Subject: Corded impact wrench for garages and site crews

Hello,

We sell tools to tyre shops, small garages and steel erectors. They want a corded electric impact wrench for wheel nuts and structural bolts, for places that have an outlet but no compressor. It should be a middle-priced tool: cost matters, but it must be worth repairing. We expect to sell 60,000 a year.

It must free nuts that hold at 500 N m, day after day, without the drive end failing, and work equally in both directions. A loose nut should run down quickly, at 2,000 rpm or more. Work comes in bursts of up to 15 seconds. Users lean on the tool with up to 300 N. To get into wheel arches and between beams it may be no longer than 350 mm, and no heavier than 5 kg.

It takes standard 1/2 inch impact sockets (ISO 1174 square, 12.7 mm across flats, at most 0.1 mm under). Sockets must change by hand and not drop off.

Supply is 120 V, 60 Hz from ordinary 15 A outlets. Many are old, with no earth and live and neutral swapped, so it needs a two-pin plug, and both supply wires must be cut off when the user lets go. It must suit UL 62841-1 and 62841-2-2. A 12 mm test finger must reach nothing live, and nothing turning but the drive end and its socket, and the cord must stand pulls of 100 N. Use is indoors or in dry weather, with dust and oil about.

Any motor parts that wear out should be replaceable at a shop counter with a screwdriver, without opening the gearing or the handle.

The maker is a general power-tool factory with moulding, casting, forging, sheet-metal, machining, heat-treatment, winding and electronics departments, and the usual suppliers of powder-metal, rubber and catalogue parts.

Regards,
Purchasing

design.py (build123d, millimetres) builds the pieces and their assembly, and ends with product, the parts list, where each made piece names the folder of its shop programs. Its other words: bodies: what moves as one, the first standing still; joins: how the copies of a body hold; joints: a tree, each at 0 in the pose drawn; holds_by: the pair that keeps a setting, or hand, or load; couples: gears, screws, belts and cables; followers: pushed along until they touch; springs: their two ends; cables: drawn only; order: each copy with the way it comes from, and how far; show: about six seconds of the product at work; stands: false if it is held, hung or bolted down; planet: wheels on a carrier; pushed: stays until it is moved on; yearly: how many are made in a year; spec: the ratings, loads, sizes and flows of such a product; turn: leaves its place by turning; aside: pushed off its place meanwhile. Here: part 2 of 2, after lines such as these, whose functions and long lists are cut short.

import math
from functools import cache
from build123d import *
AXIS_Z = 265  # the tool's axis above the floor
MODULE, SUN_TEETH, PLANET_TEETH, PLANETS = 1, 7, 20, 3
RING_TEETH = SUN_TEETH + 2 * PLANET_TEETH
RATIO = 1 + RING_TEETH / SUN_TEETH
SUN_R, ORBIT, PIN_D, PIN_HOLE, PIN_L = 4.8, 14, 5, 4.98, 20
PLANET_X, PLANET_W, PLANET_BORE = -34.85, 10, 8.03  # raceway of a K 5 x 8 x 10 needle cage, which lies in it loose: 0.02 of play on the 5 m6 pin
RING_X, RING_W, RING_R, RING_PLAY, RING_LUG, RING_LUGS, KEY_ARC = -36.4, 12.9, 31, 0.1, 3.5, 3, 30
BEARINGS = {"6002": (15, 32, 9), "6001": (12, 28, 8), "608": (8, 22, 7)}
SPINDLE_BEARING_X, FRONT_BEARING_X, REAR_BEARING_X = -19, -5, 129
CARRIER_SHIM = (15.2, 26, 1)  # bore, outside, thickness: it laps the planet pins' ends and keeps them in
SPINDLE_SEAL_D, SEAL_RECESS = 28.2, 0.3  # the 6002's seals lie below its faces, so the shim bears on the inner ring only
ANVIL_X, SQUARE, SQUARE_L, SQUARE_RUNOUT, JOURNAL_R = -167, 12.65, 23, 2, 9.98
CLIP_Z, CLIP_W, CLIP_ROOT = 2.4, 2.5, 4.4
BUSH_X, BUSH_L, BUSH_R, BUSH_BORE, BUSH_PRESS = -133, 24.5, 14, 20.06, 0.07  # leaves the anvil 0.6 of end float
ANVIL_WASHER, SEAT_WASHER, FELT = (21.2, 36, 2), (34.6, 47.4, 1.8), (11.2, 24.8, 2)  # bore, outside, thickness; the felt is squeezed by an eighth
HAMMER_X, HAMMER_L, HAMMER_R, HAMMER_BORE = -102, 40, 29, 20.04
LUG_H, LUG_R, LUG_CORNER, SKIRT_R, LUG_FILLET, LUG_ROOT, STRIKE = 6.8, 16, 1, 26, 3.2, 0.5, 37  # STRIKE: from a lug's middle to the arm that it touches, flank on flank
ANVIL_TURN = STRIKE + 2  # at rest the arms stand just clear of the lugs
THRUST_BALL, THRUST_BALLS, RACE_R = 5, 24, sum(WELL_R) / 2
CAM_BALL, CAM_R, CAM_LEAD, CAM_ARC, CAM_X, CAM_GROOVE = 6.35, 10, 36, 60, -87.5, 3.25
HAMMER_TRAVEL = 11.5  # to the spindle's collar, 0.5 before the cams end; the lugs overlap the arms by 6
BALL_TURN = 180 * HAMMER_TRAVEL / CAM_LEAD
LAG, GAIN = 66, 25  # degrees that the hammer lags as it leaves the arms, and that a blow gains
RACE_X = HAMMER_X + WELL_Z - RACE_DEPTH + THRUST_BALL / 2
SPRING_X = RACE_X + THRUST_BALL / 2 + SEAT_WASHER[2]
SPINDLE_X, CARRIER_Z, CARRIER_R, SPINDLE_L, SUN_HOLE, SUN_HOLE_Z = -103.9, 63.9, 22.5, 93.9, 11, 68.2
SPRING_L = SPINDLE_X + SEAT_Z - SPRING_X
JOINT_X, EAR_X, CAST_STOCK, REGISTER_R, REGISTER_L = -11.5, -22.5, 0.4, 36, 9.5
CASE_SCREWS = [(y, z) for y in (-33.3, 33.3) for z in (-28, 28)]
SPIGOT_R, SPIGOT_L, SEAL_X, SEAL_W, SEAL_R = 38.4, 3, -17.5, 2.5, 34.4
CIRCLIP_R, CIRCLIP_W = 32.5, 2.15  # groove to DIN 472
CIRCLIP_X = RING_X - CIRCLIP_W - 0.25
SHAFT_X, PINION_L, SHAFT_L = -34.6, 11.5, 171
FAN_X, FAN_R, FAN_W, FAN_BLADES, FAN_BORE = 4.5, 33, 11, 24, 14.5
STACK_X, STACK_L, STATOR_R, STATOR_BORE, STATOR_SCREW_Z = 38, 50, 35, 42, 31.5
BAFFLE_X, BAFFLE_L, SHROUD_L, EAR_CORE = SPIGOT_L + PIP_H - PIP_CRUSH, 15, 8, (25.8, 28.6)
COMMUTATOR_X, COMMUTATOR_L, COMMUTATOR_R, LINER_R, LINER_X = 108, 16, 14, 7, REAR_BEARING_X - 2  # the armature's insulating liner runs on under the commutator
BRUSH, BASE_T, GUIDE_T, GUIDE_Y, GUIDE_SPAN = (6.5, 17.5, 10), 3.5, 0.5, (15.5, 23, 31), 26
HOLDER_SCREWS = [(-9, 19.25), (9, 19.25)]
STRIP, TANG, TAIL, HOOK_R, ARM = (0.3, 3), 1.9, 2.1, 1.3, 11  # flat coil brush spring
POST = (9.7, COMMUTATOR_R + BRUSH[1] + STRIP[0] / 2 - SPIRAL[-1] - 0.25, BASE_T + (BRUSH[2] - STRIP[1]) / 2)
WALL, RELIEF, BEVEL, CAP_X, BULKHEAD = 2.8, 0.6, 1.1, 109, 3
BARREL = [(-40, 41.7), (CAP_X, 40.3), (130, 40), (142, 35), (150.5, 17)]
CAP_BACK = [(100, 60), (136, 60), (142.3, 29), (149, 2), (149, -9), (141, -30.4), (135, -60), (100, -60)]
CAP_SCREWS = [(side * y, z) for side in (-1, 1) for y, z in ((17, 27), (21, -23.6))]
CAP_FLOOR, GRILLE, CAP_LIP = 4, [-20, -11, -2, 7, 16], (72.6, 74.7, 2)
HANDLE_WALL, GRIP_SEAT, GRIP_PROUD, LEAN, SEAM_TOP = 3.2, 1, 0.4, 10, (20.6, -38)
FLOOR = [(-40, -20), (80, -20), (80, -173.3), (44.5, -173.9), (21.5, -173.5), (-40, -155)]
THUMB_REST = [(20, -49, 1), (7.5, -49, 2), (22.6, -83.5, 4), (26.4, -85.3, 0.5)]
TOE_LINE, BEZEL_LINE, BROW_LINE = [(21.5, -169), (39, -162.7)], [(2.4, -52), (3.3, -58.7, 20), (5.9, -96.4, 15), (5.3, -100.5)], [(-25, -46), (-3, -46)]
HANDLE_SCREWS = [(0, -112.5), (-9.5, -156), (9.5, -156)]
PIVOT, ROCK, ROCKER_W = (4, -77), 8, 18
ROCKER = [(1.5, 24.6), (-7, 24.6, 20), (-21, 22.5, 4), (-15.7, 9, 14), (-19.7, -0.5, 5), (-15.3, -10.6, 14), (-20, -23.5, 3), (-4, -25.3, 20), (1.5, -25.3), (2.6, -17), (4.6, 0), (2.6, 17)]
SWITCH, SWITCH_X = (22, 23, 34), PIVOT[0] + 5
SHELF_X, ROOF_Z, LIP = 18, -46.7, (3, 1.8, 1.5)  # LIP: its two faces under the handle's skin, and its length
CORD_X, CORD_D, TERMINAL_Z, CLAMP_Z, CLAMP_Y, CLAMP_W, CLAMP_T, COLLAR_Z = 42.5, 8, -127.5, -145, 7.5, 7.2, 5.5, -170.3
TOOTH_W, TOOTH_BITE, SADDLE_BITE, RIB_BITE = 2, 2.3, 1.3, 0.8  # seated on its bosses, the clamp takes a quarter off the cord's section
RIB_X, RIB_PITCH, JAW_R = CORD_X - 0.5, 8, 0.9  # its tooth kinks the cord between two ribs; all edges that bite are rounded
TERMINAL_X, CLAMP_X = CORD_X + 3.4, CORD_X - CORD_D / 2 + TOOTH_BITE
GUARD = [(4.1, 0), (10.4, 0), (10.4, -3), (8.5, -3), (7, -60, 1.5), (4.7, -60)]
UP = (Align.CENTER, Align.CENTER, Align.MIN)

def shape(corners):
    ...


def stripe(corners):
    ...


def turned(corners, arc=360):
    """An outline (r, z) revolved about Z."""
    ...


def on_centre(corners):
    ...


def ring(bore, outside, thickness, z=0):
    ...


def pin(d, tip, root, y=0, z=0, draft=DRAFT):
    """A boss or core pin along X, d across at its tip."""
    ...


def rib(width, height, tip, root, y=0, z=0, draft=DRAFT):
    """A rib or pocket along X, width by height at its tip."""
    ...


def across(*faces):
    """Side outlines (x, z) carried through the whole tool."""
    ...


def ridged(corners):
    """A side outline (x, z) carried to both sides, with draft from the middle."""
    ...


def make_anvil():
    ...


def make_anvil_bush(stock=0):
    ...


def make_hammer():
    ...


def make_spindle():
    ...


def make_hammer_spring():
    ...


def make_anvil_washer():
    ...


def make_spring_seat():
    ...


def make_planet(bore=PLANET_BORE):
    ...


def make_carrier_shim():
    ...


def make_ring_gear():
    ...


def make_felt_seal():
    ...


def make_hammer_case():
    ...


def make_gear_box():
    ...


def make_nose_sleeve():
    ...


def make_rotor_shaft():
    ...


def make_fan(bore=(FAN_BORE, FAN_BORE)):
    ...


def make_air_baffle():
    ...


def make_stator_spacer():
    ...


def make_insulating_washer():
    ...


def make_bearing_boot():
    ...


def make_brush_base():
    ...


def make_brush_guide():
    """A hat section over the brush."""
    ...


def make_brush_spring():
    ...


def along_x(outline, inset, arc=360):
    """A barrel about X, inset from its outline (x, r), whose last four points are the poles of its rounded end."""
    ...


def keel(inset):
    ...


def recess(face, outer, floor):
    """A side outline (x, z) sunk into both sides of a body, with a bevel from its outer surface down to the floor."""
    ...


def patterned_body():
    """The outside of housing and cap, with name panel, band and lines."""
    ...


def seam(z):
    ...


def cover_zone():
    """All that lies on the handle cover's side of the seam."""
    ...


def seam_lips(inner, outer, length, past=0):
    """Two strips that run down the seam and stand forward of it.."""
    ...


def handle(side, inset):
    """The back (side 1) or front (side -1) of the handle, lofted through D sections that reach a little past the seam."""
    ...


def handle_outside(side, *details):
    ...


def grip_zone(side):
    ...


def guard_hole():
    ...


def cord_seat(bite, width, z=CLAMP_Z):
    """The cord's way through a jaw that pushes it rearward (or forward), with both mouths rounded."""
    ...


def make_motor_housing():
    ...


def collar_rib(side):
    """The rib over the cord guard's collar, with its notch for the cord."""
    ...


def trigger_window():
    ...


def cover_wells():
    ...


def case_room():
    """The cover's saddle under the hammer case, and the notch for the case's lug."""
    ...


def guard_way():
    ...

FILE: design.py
@cache
def cover_outside():
    with BuildPart() as body:
        add(handle_outside(-1, shape(THUMB_REST), stripe(TOE_LINE), stripe(BEZEL_LINE)))
        add(keel(0) - recess(stripe(BROW_LINE), keel(0), keel(RELIEF)))
        add(cover_zone(), mode=Mode.INTERSECT)
    return body.part

@cache
def cover_room():
    """."""
    with BuildPart() as room:
        add(handle(-1, HANDLE_WALL) & across(shape(FLOOR))[0])
        add(keel(WALL))
        cord_way = rib(CORD_D + 1.5, 20, CORD_X - CORD_D / 2 - 1, 55, 0, HANDLE_SCREWS[1][1])
        add([pin(12, 50, 0, y, z) - cord_way for y, z in HANDLE_SCREWS], mode=Mode.SUBTRACT)
        add(rib(50, 1.6, SHELF_X, -30, 0, ROOF_Z), mode=Mode.SUBTRACT)  # roof between the switch's terminals and the bare castings
        add([rib(50, 2, SWITCH_X + 3, -10, 0, PIVOT[1] + side * 11) for side in (-1, 1)], mode=Mode.SUBTRACT)
        add(collar_rib(-1), mode=Mode.SUBTRACT)
    return room.part


@cache
def make_handle_cover():
    with BuildPart() as cover:
        add(cover_outside())
        add(cover_room(), mode=Mode.SUBTRACT)
        add(seam_lips(LIP[0] + 0.8, LIP[1] - 0.15, LIP[2] + 0.2, past=0.3), mode=Mode.SUBTRACT)
        add(case_room(), mode=Mode.SUBTRACT)
        add([trigger_window(), rib(SWITCH[1] + 0.3, SWITCH[2], SWITCH_X - 0.1, 20, 0, PIVOT[1]), *cover_wells()], mode=Mode.SUBTRACT)
        add([pin(d, seam(z) - depth, 60, y, z) for y, z in HANDLE_SCREWS for d, depth in ((4.3, 7), (6.3, 2.4))], mode=Mode.SUBTRACT)
        add([guard_hole(), guard_way()], mode=Mode.SUBTRACT)
        add(grip_zone(-1) - handle(-1, GRIP_SEAT), mode=Mode.SUBTRACT)
    return cover.part


@cache
def grip_pad(side):
    return grip_zone(side) & (handle(side, -GRIP_PROUD) + keel(-GRIP_PROUD) if side > 0 else handle(side, -GRIP_PROUD))


def make_back_grip():
    return grip_pad(1) - keel(GRIP_SEAT) - handle(1, GRIP_SEAT)


def make_front_grip():
    return grip_pad(-1) - handle(-1, GRIP_SEAT) - cover_wells()


def cap_openings():
    slots = [rib(30, 4, 134, 160, 0, z) for z in GRILLE]
    return [*slots, *[pin(8, CAP_X + CAP_FLOOR, 160, y, z) for y, z in CAP_SCREWS]]


@cache
def make_end_cap():
    with BuildPart() as room:
        add([along_x(BARREL, WALL), keel(WALL)])
        add(across(shape([(x - WALL, z) for x, z in CAP_BACK])), mode=Mode.INTERSECT)
        add([pin(12, CAP_X - 1, 150, y, z) for y, z in CAP_SCREWS], mode=Mode.SUBTRACT)
        add([rib(12, 1.3, CAP_X + POST[2] + STRIP[1] + 0.2, 150, side * (POST[1] + 9), -side * POST[0]) for side in (-1, 1)], mode=Mode.SUBTRACT)  # keep the brush springs on their posts
    with BuildPart() as cap:
        add(patterned_body())
        add(ridged(CAP_BACK), mode=Mode.INTERSECT)
        split(bisect_by=Plane.YZ.offset(CAP_X))
        add([room.part, *cap_openings(), *[pin(4.3, CAP_X - 1, 120, y, z) for y, z in CAP_SCREWS]], mode=Mode.SUBTRACT)
    return cap.part


def make_cord_guard():
    return turned(GUARD)


def saddle():
    """The cord's seat in the clamp's underside, on both sides of the tooth."""
    seat = Location((CLAMP_X, 0, CLAMP_Z), (0, -90, 0)).inverse() * cord_seat(SADDLE_BITE, CLAMP_W)
    return seat - across(shape([(-TOOTH_W / 2, 0, JAW_R), (TOOTH_W / 2, 0, JAW_R), (TOOTH_W / 2, CLAMP_T), (-TOOTH_W / 2, CLAMP_T)]))


def make_cord_clamp():
    with BuildPart() as clamp:
        with BuildSketch():
            SlotCenterToCenter(2 * CLAMP_Y, CLAMP_W, rotation=90)
        extrude(amount=CLAMP_T, taper=1.5)
        with Locations((0, -CLAMP_Y), (0, CLAMP_Y)):
            Cone(1.55, 1.65, CLAMP_T, align=UP, mode=Mode.SUBTRACT)
        add(saddle(), mode=Mode.SUBTRACT)
    return clamp.part


# ---- Bought pieces


def make_screw(d, length):
    with BuildPart() as screw:
        add(turned(on_centre([(0.1 * d, -length), (d / 2, 0.8 * d - length), (d / 2, 0), (0.95 * d, 0), (0.95 * d, 0.48 * d), (0.63 * d, 0.83 * d)])))
        with BuildSketch(Plane.XY.offset(0.83 * d)):
            Rectangle(d, 0.25 * d)
            Rectangle(0.25 * d, d)
        extrude(amount=-0.45 * d, mode=Mode.SUBTRACT)
    return screw.part


def make_bearing(name, seal_d=0):
    """The inner ring, and the outer ring with balls and seals."""
    bore, outside, width = BEARINGS[name]
    between = bore + 0.32 * (outside - bore)
    with BuildPart() as outer:
        add(ring(between + 0.6, outside, width))
        if seal_d:
            add([ring(bore, seal_d, SEAL_RECESS, z) for z in (0, width - SEAL_RECESS)], mode=Mode.SUBTRACT)
    return ring(bore, between, width), outer.part

def make_lock_washer():
    return ring(5.3, 9.2, 1.2) - Location((4.6, 0, 0.6), (30, 0, 0)) * Box(4.6, 0.3, 5)


def make_circlip():
    with BuildPart() as clip:
        with BuildSketch():
            with Locations((0, -1.1)):
                Circle(CIRCLIP_R + 2)
                Circle(CIRCLIP_R - 4.4, mode=Mode.SUBTRACT)
            with Locations((0, -CIRCLIP_R)):
                Rectangle(19, 16)
            Circle(CIRCLIP_R, mode=Mode.INTERSECT)
            Circle(CIRCLIP_R - 7.3, mode=Mode.SUBTRACT)
            Rectangle(8.1, 2 * CIRCLIP_R, align=(Align.CENTER, Align.MAX), mode=Mode.SUBTRACT)
            with Locations((-6.5, -27), (6.5, -27)):
                Circle(1.25, mode=Mode.SUBTRACT)
        extrude(amount=2)
    return clip.part


def make_socket_ring():
    return turned([(5.4, 0), (6.1, 0), (6.6, 0.8), (6.6, 1.5), (6.1, 2.3), (5.4, 2.3)], arc=335)


def make_stator():
    with BuildPart() as stator:
        with BuildSketch():
            Circle(STATOR_R)
            Rectangle(80, 62, mode=Mode.INTERSECT)
            Circle(STATOR_BORE / 2, mode=Mode.SUBTRACT)
            with Locations((-STATOR_SCREW_Z, 0), (STATOR_SCREW_Z, 0)):
                Circle(2.15, mode=Mode.SUBTRACT)
        extrude(amount=STACK_L)
        with PolarLocations(0, 2, 40):
            add(turned([(20, 0), (26.5, 0), (26.5, STACK_L), (20, STACK_L)], arc=100), mode=Mode.SUBTRACT)
    return stator.part


def make_field_coils():
    with BuildPart() as coils:
        with PolarLocations(0, 2, -55):
            add(turned([(21.5, -13, 2), (26, -13, 2), (26, STACK_L + 13, 2), (21.5, STACK_L + 13, 2)], arc=110))
        add(make_stator(), mode=Mode.SUBTRACT)
    return coils.part


def make_armature():
    r, end = STATOR_BORE / 2 - 0.4, STACK_L
    front, neck, rear = FAN_X + FAN_W - STACK_X, COMMUTATOR_X - STACK_X, LINER_X - STACK_X
    return turned([(6, front), (9, front), (9, -14), (17.3, -14, 6), (17.3, 0), (r, 0), (r, end), (17.3, end), (17.3, end + 14, 6), (10, end + 14), (10, neck),
                   (LINER_R, neck), (LINER_R, rear), (5, rear), (5, end + 5), (6, end + 5)])

def make_brush():
    with BuildPart() as brush:
        with Locations((0, COMMUTATOR_R + BRUSH[1])):
            Box(BRUSH[0], BRUSH[1] + 1, BRUSH[2], align=(Align.CENTER, Align.MAX, Align.MIN))
        chamfer(brush.edges().filter_by(Axis.Y), 0.5)
        Cylinder(COMMUTATOR_R, BRUSH[2], align=UP, mode=Mode.SUBTRACT)
    return brush.part


def make_switch():
    with BuildPart() as switch:
        with Locations((SWITCH_X - PIVOT[0], 0)):
            Box(*SWITCH, align=(Align.MIN, Align.CENTER, Align.CENTER))
        with Locations((2, 0)):
            Box(9, 8, 7)
        Cylinder(1.5, ROCKER_W - 1, rotation=(90, 0, 0))
        with Locations([(10, y, side * (SWITCH[2] / 2 + 1.5)) for side, row in ((1, (-7.5, -2.5, 2.5, 7.5)), (-1, (-5, 5))) for y in row]):
            Box(3, 3, 3)  # terminals
    return switch.part


def make_trigger():
    with BuildPart() as trigger:
        with BuildSketch(Plane.XZ):
            add(shape(ROCKER))
        extrude(amount=ROCKER_W / 2, both=True)
        fillet(trigger.faces().filter_by(Axis.Y).edges().filter_by(lambda e: e.center().X < 0), 2)
        with Locations((3, 0)):
            Box(14, 8.4, 11, mode=Mode.SUBTRACT)
        Cylinder(1.6, ROCKER_W - 0.6, rotation=(90, 0, 0), mode=Mode.SUBTRACT)
    return trigger.part


def make_terminal_block():
    with BuildPart() as block:
        Box(5.1, 13, 2.5, align=UP)
        with Locations((0, -4), (0, 4)):
            Box(16.5, 7, 6.4, align=UP)
            with Locations((-4.2, 0), (4.2, 0)):
                Cylinder(3.05, 13, align=UP)
                with Locations((0, 0, 11.5)):
                    Cylinder(2.25, 2, align=UP, mode=Mode.SUBTRACT)
            with Locations((0, 0, 3.4)):
                Cylinder(1.4, 17, rotation=(0, 90, 0), mode=Mode.SUBTRACT)
        Cylinder(1.35, 13, align=UP, mode=Mode.SUBTRACT)
    return block.part


def make_plug():
    with BuildPart() as plug:
        for z, wide, deep in ((0, 23, 14), (20, 15, 13), (35, 10, 10)):
            with BuildSketch(Plane.XY.offset(z)):
                RectangleRounded(wide, deep, 4)
        loft(ruled=True)
        for x, wide in ((-6.35, 7.94), (6.35, 6.35)):  # NEMA 1-15P
            with Locations((x, 0, -16.7)):
                Box(1.52, wide, 16.7, align=UP)
    return plug.part


TOOL = Pos(0, 0, AXIS_Z)


def station(x, turn=0, y=0, z=0):
    """A place on or beside the axis, with Z rearward."""
    return Location((x, y, AXIS_Z + z), (0, 90, 0)) * Rot(0, 0, turn)


def forward(x, y=0, z=0):
    return Location((x, y, AXIS_Z + z), (0, -90, 0))


def at(x, y=0, z=0):
    return [x, y, AXIS_Z + z]


PLANET_ANGLES = [k * 360 / PLANETS for k in range(PLANETS)]
PLANET_PLACES = [station(PLANET_X, a) * Pos(ORBIT, 0) * Rot(0, 0, (a * SUN_TEETH + 180) / PLANET_TEETH) for a in PLANET_ANGLES]
CORD_TOP, GUARD_END, PLUG_Y = CLAMP_Z + 6, COLLAR_Z + GUARD[-1][1], 130

if __name__ == "__main__":
    inner_6002, outer_6002 = make_bearing("6002", SPINDLE_SEAL_D)
    inner_6001, outer_6001 = make_bearing("6001")
    inner_608, outer_608 = make_bearing("608")
    planet, thrust_ball, cam_ball = make_planet(), Sphere(THRUST_BALL / 2), Sphere(CAM_BALL / 2)
    cover_screw, small_screw = make_screw(3.9, 19), make_screw(2.9, 18)
    holders = [station(CAP_X, turn) for turn in (0, 180)]
    assembly = Compound(children=[
        TOOL * make_motor_housing(),  # Motor housing-1
        TOOL * make_back_grip(),  # Back grip-1
        TOOL * make_handle_cover(),  # Handle cover-1
        TOOL * make_front_grip(),  # Front grip-1
        TOOL * make_end_cap(),  # End cap-1
        station(0) * make_gear_box(),  # Gear box-1
        station(0) * make_hammer_case(),  # Hammer case-1
        station(0) * make_nose_sleeve(),  # Nose sleeve-1
        station(BUSH_X) * make_anvil_bush(),  # Anvil bush-1
        station(BUSH_X + 1) * Torus(10.65, 0.75),  # Anvil seal-1
        station(BUSH_X + BUSH_L) * make_anvil_washer(),  # Anvil washer-1
        station(ANVIL_X, -ANVIL_TURN) * make_anvil(),  # Anvil-1
        station(ANVIL_X + CLIP_Z + CLIP_W / 2) * Torus(4.9, 0.6),  # Socket ring cushion-1
        station(ANVIL_X + CLIP_Z + 0.1, 100) * make_socket_ring(),  # Socket ring-1
        station(HAMMER_X) * make_hammer(),  # Hammer-1
        *[station(CAM_X, a) * Pos(0, CAM_R) * cam_ball for a in (0, 180)],  # Cam ball
        *[station(RACE_X, k * 360 / THRUST_BALLS) * Pos(RACE_R, 0) * thrust_ball for k in range(THRUST_BALLS)],  # Thrust ball
        station(SPRING_X - SEAT_WASHER[2]) * make_spring_seat(),  # Spring seat-1
        station(SPRING_X) * make_hammer_spring(),  # Hammer spring-1
        station(SPINDLE_X) * make_spindle(),  # Spindle-1
        *[place * planet for place in PLANET_PLACES],  # Planet
        *[place * ring(PIN_D + 0.02, PLANET_BORE, PLANET_W) for place in PLANET_PLACES],  # Planet bearing
        *[station(SPINDLE_X + CARRIER_Z, a) * Pos(ORBIT, 0) * Cylinder(PIN_D / 2, PIN_L, align=UP) for a in PLANET_ANGLES],  # Planet pin
        station(SPINDLE_BEARING_X - CARRIER_SHIM[2]) * make_carrier_shim(),  # Carrier shim-1
        station(SPINDLE_BEARING_X) * inner_6002,  # Spindle bearing inner-1
        station(SPINDLE_BEARING_X) * outer_6002,  # Spindle bearing outer-1
        station(RING_X) * make_ring_gear(),  # Ring gear-1
        station(CIRCLIP_X) * make_circlip(),  # Circlip-1
        station(SEAL_X + SEAL_W / 2) * Torus(35.2, 1),  # Case seal-1
        station(FRONT_BEARING_X - 2.2) * make_felt_seal(),  # Felt seal-1
        station(FRONT_BEARING_X) * inner_6001,  # Front bearing inner-1
        station(FRONT_BEARING_X) * outer_6001,  # Front bearing outer-1
        station(SHAFT_X) * make_rotor_shaft(),  # Rotor shaft-1
        station(FAN_X) * make_fan(),  # Fan-1
        station(STACK_X) * make_armature(),  # Armature-1
        station(COMMUTATOR_X) * ring(2 * LINER_R, 2 * COMMUTATOR_R, COMMUTATOR_L),  # Commutator-1
        station(LINER_X) * make_insulating_washer(),  # Insulating washer-1
        station(REAR_BEARING_X) * inner_608,  # Rear bearing inner-1
        station(REAR_BEARING_X) * outer_608,  # Rear bearing outer-1
        station(REAR_BEARING_X) * make_bearing_boot(),  # Bearing boot-1
        station(STACK_X) * make_stator(),  # Stator-1
        station(STACK_X) * make_field_coils(),  # Field coils-1
        station(BAFFLE_X + BAFFLE_L) * make_stator_spacer(),  # Stator spacer-1
        station(BAFFLE_X) * make_air_baffle(),  # Air baffle-1
        *[forward(STACK_X, 0, side * STATOR_SCREW_Z) * make_screw(3.9, 70) for side in (-1, 1)],  # Stator screw
        *[place * make_brush_base() for place in holders],  # Brush base
        *[place * Pos(0, 0, BASE_T) * make_brush_guide() for place in holders],  # Brush guide
        *[place * Pos(0, 0, BASE_T) * make_brush() for place in holders],  # Brush
        *[place * Pos(POST) * make_brush_spring() for place in holders],  # Brush spring
        *[place * Pos(x, y, BASE_T + GUIDE_T) * small_screw for place in holders for x, y in HOLDER_SCREWS],  # Holder screw
        *[forward(EAR_X, y, z) * ring(5.3, 10, 1) for y, z in CASE_SCREWS],  # Flat washer
        *[forward(EAR_X - 1, y, z) * make_lock_washer() for y, z in CASE_SCREWS],  # Lock washer
        *[forward(EAR_X - 2.2, y, z) * make_screw(4.8, 50) for y, z in CASE_SCREWS],  # Case screw
        *[station(CAP_X + CAP_FLOOR, 0, y, z) * cover_screw for y, z in CAP_SCREWS],  # Cap screw
        *[forward(seam(z) - 6, y, z) * cover_screw for y, z in HANDLE_SCREWS],  # Cover screw
        Pos(at(PIVOT[0], 0, PIVOT[1])) * make_switch(),  # Switch-1
        Pos(at(PIVOT[0], 0, PIVOT[1])) * make_trigger(),  # Trigger-1
        forward(TERMINAL_X, 0, TERMINAL_Z) * Rot(0, 0, 90) * make_terminal_block(),  # Terminal block-1
        forward(TERMINAL_X - 6.4, 0, TERMINAL_Z) * make_screw(2.2, 16),  # Terminal screw-1
        forward(CLAMP_X, 0, CLAMP_Z) * make_cord_clamp(),  # Cord clamp-1
        *[forward(CLAMP_X - CLAMP_T, side * CLAMP_Y, CLAMP_Z) * small_screw for side in (-1, 1)],  # Clamp screw
        Pos(at(CORD_X, 0, COLLAR_Z)) * make_cord_guard(),  # Cord guard-1
        Pos(at(CORD_X, 0, GUARD_END)) * Cylinder(CORD_D / 2, CORD_TOP - GUARD_END, align=UP),  # Cord-1
        Location((CORD_X, PLUG_Y, 7), (90, 0, 0)) * make_plug(),  # Plug-1
    ])


def made(folder, material, finish, **more):
    return {"folder": folder, "material": material, "finish": finish, **more}


def bought(name, material, finish, **more):
    return {"bought": name, "material": material, "finish": finish, **more}


def copies(name, count):
    return [f"{name}-{k + 1}" for k in range(count)]


def put(names, way, travel, **more):
    return {"put": names.split(", ") if isinstance(names, str) else names, "from": way, "travel": travel, **more}


def lead(finish, *points, d=1.8):
    """A wire through points (x, y, z)."""
    ways = [Vector(points[min(k + 1, len(points) - 1)]) - Vector(points[max(k - 1, 0)]) for k in range(len(points))]
    return {"d": d, "finish": finish, "through": [["frame", at(*p), list(way.normalized())] for p, way in zip(points, ways)]}


def blow(start):
    """From a spindle angle: the hammer stalls and climbs the cams, passes over the arms, and strikes the anvil on."""
    moves = ((LAG, LAG, 0.7), (LAG + 2 * STRIKE + 2, LAG, 0.7), (180 + GAIN, 0, 0.4))
    return [{"move": {"motor": (start + turn) * RATIO, "cam balls.turn": lag / 2, "hammer.turn": lag / 2}, "seconds": seconds, "steady": True} for turn, lag, seconds in moves]


def through_duct(y):
    """From a terminal on top of the switch to the end of the wire duct."""
    return [(14, y, -57), (16, y, -52), (25, y, -48), (45, y, -45), (75, y, -44.7), (CAP_X, y, -44.5)]


STEEL, ALLOY, NYLON, CASTING = "case-hardening steel 16MnCr5", "alloy steel 42CrMo4", "PA6-GF30 V0", "aluminium A380"
DARK, BLACK, BLUE = "blackened steel", "black plastic", "#2b5d8c plastic"
MOTOR = "universal motor parts set 120 V 8.5 A 1020 W, 20000 rpm in the idling tool, 70 x 50 stator, armature and commutator on an insulating liner"
# One pole of the switch joins the live core to the field; two change over, and join the field's far end to one brush and the neutral to the other
REVERSER = "reversing rocker switch for series motors, 3 poles linked inside to 6 terminals, (on)-off-(on), sprung to centre, 12 A 125 V"
MAINS = "NEMA mains plug 1-15P on 1.8 m rubber cord SJ 16/2, 13 A"
CAGED_PLANETS = list(zip(copies("Planet", PLANETS), copies("Planet bearing", PLANETS)))
FRONT, REAR, CORES = [-1, 0, 0], [1, 0, 0], ((-1, BLACK), (1, "white plastic"))

product = {
    "name": "Corded electric impact wrench, 1/2 in square drive",
    "yearly": 60000,
    "stands": False,
    "pieces": {
        "Motor housing": made("motor_housing", NYLON, BLUE),
        "Handle cover": made("handle_cover", NYLON, BLUE),
        "End cap": made("end_cap", NYLON, BLUE),
        "Back grip": made("back_grip", "TPE", "black rubber"),
        "Front grip": made("front_grip", "TPE", "black rubber"),
        "Gear box": made("gear_box", CASTING, "aluminium"),
        "Hammer case": made("hammer_case", CASTING, "aluminium"),
        "Nose sleeve": made("nose_sleeve", "rubber NBR", "black rubber"),
        "Anvil bush": made("anvil_bush", "sintered bronze", "bronze"),
        "Anvil washer": made("anvil_washer", "steel C45", "steel"),
        "Anvil": made("anvil", ALLOY, DARK),
        "Hammer": made("hammer", STEEL, "steel"),
        "Spring seat": made("spring_seat", STEEL, "steel"),
        "Hammer spring": made("hammer_spring", "spring steel", "steel"),
        "Spindle": made("spindle", STEEL, "steel"),
        "Planet": made("planet", "sintered steel", "steel"),
        "Carrier shim": made("carrier_shim", "steel DC01", "steel"),
        "Ring gear": made("ring_gear", "sintered steel", "steel"),
        "Felt seal": made("felt_seal", "felt", "grey felt"),
        "Rotor shaft": made("rotor_shaft", ALLOY, "steel"),
        "Fan": made("fan", NYLON, "white plastic"),
        "Insulating washer": made("insulating_washer", NYLON, "white plastic"),
        "Bearing boot": made("bearing_boot", "rubber NBR", "black rubber"),
        "Stator spacer": made("stator_spacer", NYLON, BLACK),
        "Air baffle": made("air_baffle", NYLON, BLACK),
        "Brush base": made("brush_base", "bakelite", "brown plastic"),
        "Brush guide": made("brush_guide", "brass C260", "brass"),
        "Brush spring": made("brush_spring", "stainless spring steel 301", "steel", flexible=True),
        "Cord clamp": made("cord_clamp", NYLON, BLACK),
        "Cord guard": made("cord_guard", "TPE", "black rubber"),
        "Anvil seal": {"bought": "ORING 20x1.5"},
        "Case seal": {"bought": "ORING 68x2"},
        "Socket ring cushion": {"bought": "ORING 8.5x1.2"},
        "Socket ring": bought("socket retaining clip for 1/2 in anvils", "spring steel", "steel", flexible=True),
        "Cam ball": {"bought": f"BALL {CAM_BALL}"},
        "Thrust ball": {"bought": f"BALL {THRUST_BALL}"},
        "Planet pin": bought("hardened dowel pin 5 m6 x 20, steel, ISO 8734", "hardened steel, 60 HRC", "ground steel"),
        "Planet bearing": bought("needle roller and cage bearing K 5 x 8 x 10 TN, ISO 3030", "bearing steel", "steel", grams=1),
        "Circlip": bought("bore circlip DIN 472 62 x 2, groove 65 x 2.15", "spring steel", DARK, flexible=True),
        **{f"{name} bearing {part}": {"bought": f"BEARING {size}"} for name, size in zip(("Spindle", "Front", "Rear"), BEARINGS) for part in ("inner", "outer")},
        "Stator": bought(MOTOR, "silicon steel", "grey steel", grams=740),
        "Field coils": bought(MOTOR, "copper", "copper", grams=150),
        "Armature": bought(MOTOR, "silicon steel and copper", "grey steel", grams=600),
        "Commutator": bought(MOTOR, "copper", "copper", grams=55),
        "Brush": bought("motor carbon brush 6.5 x 10 x 17.5, with copper braid and flag receptacle for a 4.8 x 0.5 tab", "carbon graphite", "black", grams=2),
        "Switch": bought(REVERSER, "pa6", BLACK, grams=28),
        "Trigger": bought(REVERSER, "pa6", BLACK, grams=9),
        "Terminal block": bought("terminal strip, 2 poles, 2.5 mm2, 450 V, 24 A", "pa6", "white plastic", grams=4.5),
        "Cord": bought(MAINS, "rubber", "black rubber", grams=8),
        "Plug": bought(MAINS, "pvc", BLACK, grams=12),
        "Flat washer": {"bought": "ISO7089 M5"},
        "Lock washer": bought("spring lock washer M5, DIN 127 B, 5.1 x 9.2 x 1.2", "zinc steel", "zinc steel"),
        "Case screw": {"bought": "TAPPING 4.8x50"},
        "Stator screw": {"bought": "TAPPING 3.9x70"},
        "Cap screw": {"bought": "TAPPING 3.9x19"},
        "Cover screw": {"bought": "TAPPING 3.9x19"},
        "Holder screw": {"bought": "TAPPING 2.9x18"},
        "Clamp screw": {"bought": "TAPPING 2.9x18"},
        "Terminal screw": {"bought": "TAPPING 2.2x16"},
    },
    "bodies": {
        "frame": ["Motor housing-1"],
        "rotor": ["Rotor shaft-1", "Fan-1", "Armature-1", "Commutator-1", "Insulating washer-1", "Front bearing inner-1", "Rear bearing inner-1"],
        "spindle": ["Spindle-1", *copies("Planet pin", PLANETS), "Carrier shim-1", "Spindle bearing inner-1", "Hammer spring-1"],
        **{name.lower().replace("-", " "): [name, cage] for name, cage in CAGED_PLANETS},
        "cam balls": copies("Cam ball", 2),  # each rolls by itself in its grooves, at half the hammer's lag and lift
        "hammer": ["Hammer-1", *copies("Thrust ball", THRUST_BALLS), "Spring seat-1"],  # the seat slides with the hammer but turns with the spring, and the balls roll between
        "anvil": ["Anvil-1", "Socket ring-1", "Socket ring cushion-1"],
        "trigger": ["Trigger-1"],
    },
    "joins": [
        ["Back grip-1", "Motor housing-1", "overmould"], ["Front grip-1", "Handle cover-1", "overmould"],
        ["Nose sleeve-1", "Hammer case-1", "snap"], ["Anvil bush-1", "Hammer case-1", "press"],
        *[[name, "Spindle-1", "press"] for name in ("Spindle bearing inner-1", *copies("Planet pin", PLANETS))],
        *[[f"{name}-1", "Rotor shaft-1", "press"] for name in ("Fan", "Armature", "Front bearing inner", "Rear bearing inner")], ["Commutator-1", "Armature-1", "press"],
        ["Bearing boot-1", "Motor housing-1", "press"], ["Bearing boot-1", "Rear bearing outer-1", "snap"], ["Cord-1", "Cord clamp-1", "clamp"],
    ],
    "joints": [
        {"name": "trigger", "type": "hinge", "on": "frame", "moves": "trigger", "at": at(PIVOT[0], 0, PIVOT[1]), "axis": [0, -1, 0], "range": [-ROCK, ROCK], "holds_by": "hand"},  # the switch springs it back to off
        {"name": "motor", "type": "hinge", "on": "frame", "moves": "rotor", "at": at(STACK_X), "axis": FRONT},
        {"name": "spindle", "type": "hinge", "on": "frame", "moves": "spindle", "at": at(SPINDLE_BEARING_X), "axis": FRONT},
        *[{"name": f"planet {k + 1}", "type": "hinge", "on": "spindle", "moves": f"planet {k + 1}", "at": list(place.position), "axis": FRONT} for k, place in enumerate(PLANET_PLACES)],
        *[{"name": body, "type": "turn-slide", "on": on, "moves": body, "at": at(CAM_X), "axis": REAR, "range": {"turn": [-BALL_TURN, BALL_TURN], "slide": [0, HAMMER_TRAVEL / 2]}}
          for on, body in (("spindle", "cam balls"), ("cam balls", "hammer"))],
        {"name": "anvil", "type": "hinge", "on": "frame", "moves": "anvil", "at": at(BUSH_X + BUSH_L / 2), "axis": FRONT},
    ],
    "couples": [
        {"follows": "spindle", "drive": "motor", "ratio": 1 / RATIO, "between": ["Planet-1", "Rotor shaft-1"], "planet": True},
        *[{"follows": f"planet {k + 1}", "drive": "spindle", "ratio": -RING_TEETH / PLANET_TEETH, "between": [name, "Ring gear-1"], "planet": True} for k, name in enumerate(copies("Planet", PLANETS))],
    ],
    "followers": [
        {"joint": "cam balls.slide", "between": ["Cam ball-1", "Spindle-1"], "pushed": True},
        {"joint": "hammer.slide", "between": ["Hammer-1", "Cam ball-1"], "toward": -1},
        {"joint": "anvil", "between": ["Anvil-1", "Hammer-1"], "pushed": True},
    ],
    "springs": [{"copy": "Hammer spring-1", "from": ["hammer", at(SPRING_X)], "to": ["spindle", at(SPRING_X + SPRING_L)]}],

    # Double insulated, so there is no earth; the building's 15 A breaker is its fuse. The leads' crimps, spades and solder are left out
    "cables": [
        {"d": CORD_D, "finish": "black rubber", "through": [["frame", at(CORD_X, 0, GUARD_END), [0, 0, -1]], ["frame", [CORD_X, 35, CORD_D / 2], [0, 1, 0]], ["frame", [CORD_X, PLUG_Y - 35, 7], [0, 1, 0]]]},
        *[lead(colour, (CORD_X, side * 1.4, CORD_TOP), (37, side * 1.4 - 2, -137.3), (31, -7, -135.5 + side * 1.4), (31, -11, TERMINAL_Z + side * 4), (38.5, -12.4, TERMINAL_Z + side * 4),
               (CORD_X, -9.5, TERMINAL_Z + side * 4), (CORD_X, -5, TERMINAL_Z + side * 4), d=2.4) for side, colour in CORES],  # each core lies in a slack loop
        *[lead(colour, (CORD_X, 5, TERMINAL_Z + side * 4), (CORD_X, 9.5, TERMINAL_Z + side * 4), (39.5, 11.2 - side * 1.2, TERMINAL_Z + 3 + side * 4), (37, 10.6 - side * 1.2, -113), (32, 8 + side, -103.5 + side), (20, side * 5, -102), (14, side * 5, -97))
          for side, colour in CORES],
        lead("red plastic", *through_duct(-2.5), (115, -4, -39), (116, -6, -28), (110, -6, -23), (101, -6, -23)),  # to the lower field coil
        lead("red plastic", (27, -19.6, -13.8), (27, -24, 0), (27, -19.6, 13.8)),  # from coil to coil
        lead("red plastic", *through_duct(2.5), (116, 3, -39), (124, 8, -26), (129, 19, -11), (129, 21, 10), (118, 9, 22.5), (110, 6, 23), (101, 6, 23)),  # to the upper field coil
        *[lead("blue plastic", *through_duct(side * 7.5), (115, side * 9, -38), (120, side * 11, -24), (125.5, side * 18, -9), (123.2, side * 20, -1)) for side in (-1, 1)],  # to the brush guides
        *[lead("copper", (114.5, side * 31.5, side * 2), (114.5, side * 34, side * 5), (114.5, side * 28, side * 6.5), (117, side * 20.5, side * 13.5), d=1.2) for side in (-1, 1)],  # brush braids
    ],
    "order": [
        # Both grips are moulded in place, not put on
        put("Motor housing-1", REAR, 0), put("Back grip-1", REAR, 60),
        put("Stator-1, Field coils-1", FRONT, 110), put("Stator spacer-1", FRONT, 45), put(copies("Stator screw", 2), FRONT, 110), put("Air baffle-1", FRONT, 25),

        {"group": "rotor", "steps": [  # the motor maker fits liner, stack and commutator to this shaft, then winds and varnishes it before the fan goes on
            put("Rotor shaft-1", REAR, 0), put("Armature-1", REAR, 125), put("Commutator-1", REAR, 35), put("Fan-1", FRONT, 55), put("Insulating washer-1", REAR, 15),
            put("Rear bearing inner-1, Rear bearing outer-1", REAR, 12), put("Bearing boot-1", REAR, 12), put("Front bearing inner-1, Front bearing outer-1", FRONT, 45)]},
        put("@rotor", FRONT, 145),
        {"group": "gear box", "steps": [
            put("Gear box-1", REAR, 0), put("Ring gear-1", FRONT, 30), put("Circlip-1", FRONT, 12), put("Case seal-1", FRONT, 35), put("Felt seal-1", REAR, 15)]},
        put("@gear box", FRONT, 45),
        *[{"group": name, "steps": [put(name, REAR, 0), put(cage, REAR, 15)]} for name, cage in CAGED_PLANETS],
        # Balls, cams, journals, lugs, needles and teeth go together in 40 g of molybdenum grease, NLGI 1, which the seals keep in; it is not drawn
        {"group": "impact unit", "steps": [
            put("Hammer-1", REAR, 0), put(copies("Thrust ball", THRUST_BALLS), REAR, 35), put("Spring seat-1", REAR, 30), put("Hammer spring-1", REAR, 30), put("Spindle-1", REAR, 70),
            *[{"put": [name], "path": [[0, side * 7, 0], [-15, 0, 0]], "aside": {n: [HAMMER_TRAVEL, 0, 0] for n in ("Hammer-1", "Spring seat-1", *copies("Thrust ball", THRUST_BALLS))}} for name, side in zip(copies("Cam ball", 2), (1, -1))],
            *[put(f"@{name}", [0, math.sin(math.radians(a)), -math.cos(math.radians(a))], 25) for name, a in zip(copies("Planet", PLANETS), PLANET_ANGLES)],
            put(copies("Planet pin", PLANETS), REAR, 35), put("Carrier shim-1", REAR, 15), put("Spindle bearing inner-1, Spindle bearing outer-1", REAR, 15)]},
        put("@impact unit", FRONT, 40),
        {"group": "bush", "steps": [put("Anvil bush-1", REAR, 0), put("Anvil seal-1", FRONT, 10)]},
        {"group": "nose", "steps": [
            put("Hammer case-1", REAR, 0), put("@bush", REAR, 130), put("Anvil washer-1", REAR, 105), put("Anvil-1", REAR, 165),
            put("Socket ring cushion-1", FRONT, 10), put("Socket ring-1", FRONT, 10)]},
        put("@nose", FRONT, 100),
        put(copies("Flat washer", 4), FRONT, 20), put(copies("Lock washer", 4), FRONT, 20), put(copies("Case screw", 4), FRONT, 55),
        put(copies("Brush base", 2), REAR, 35), put(copies("Brush guide", 2), REAR, 35), put(copies("Holder screw", 4), REAR, 45),
        put("Brush-1", [0, 1, 0], 30), put("Brush-2", [0, -1, 0], 30), put(copies("Brush spring", 2), REAR, 30),
        put("Switch-1, Trigger-1", FRONT, 40), put("Terminal block-1", FRONT, 30), put("Terminal screw-1", FRONT, 30),
        {"group": "cord", "steps": [put("Cord-1, Plug-1", REAR, 0), put("Cord guard-1", [0, 0, 1], 95)]},
        put("@cord", FRONT, 30), put("Cord clamp-1", FRONT, 20), put(copies("Clamp screw", 2), FRONT, 25),
        {"group": "cover", "steps": [put("Handle cover-1", REAR, 0), put("Front grip-1", FRONT, 40)]},
        {"put": ["@cover"], "path": [[-45, 0, 0], [0, 0, -20]]}, put(copies("Cover screw", 3), FRONT, 50),
        put("End cap-1", REAR, 40), put(copies("Cap screw", 4), REAR, 60), put("Nose sleeve-1", FRONT, 100),
    ],
    "show": [
        {"move": {"trigger": ROCK}, "seconds": 0.4},
        {"move": {"motor": 360 * RATIO}, "seconds": 1.4, "steady": True},
        *blow(360), *blow(540 + GAIN),
        {"move": {"trigger": 0}, "seconds": 0.3},
    ],
    "spec": {
        "volts": 120, "watts": 1020, "size": [316, None, None], "grams": 4300,
        # The 597 N m is the peak of a blow; it passes through hammer and anvil only, while cams and gears carry the spring's torque and the hammer's short knocks
        "loads": [{"joint": "anvil", "newton_metres": 597}, {"on": "Anvil-1", "newtons": 300, "way": REAR, "at": at(ANVIL_X)}],
        "flows": [{"of": "air", "bar": 0.01, "in": at(147, 0, GRILLE[2]), "out": at(-1, -38, 0)}],
    },
}
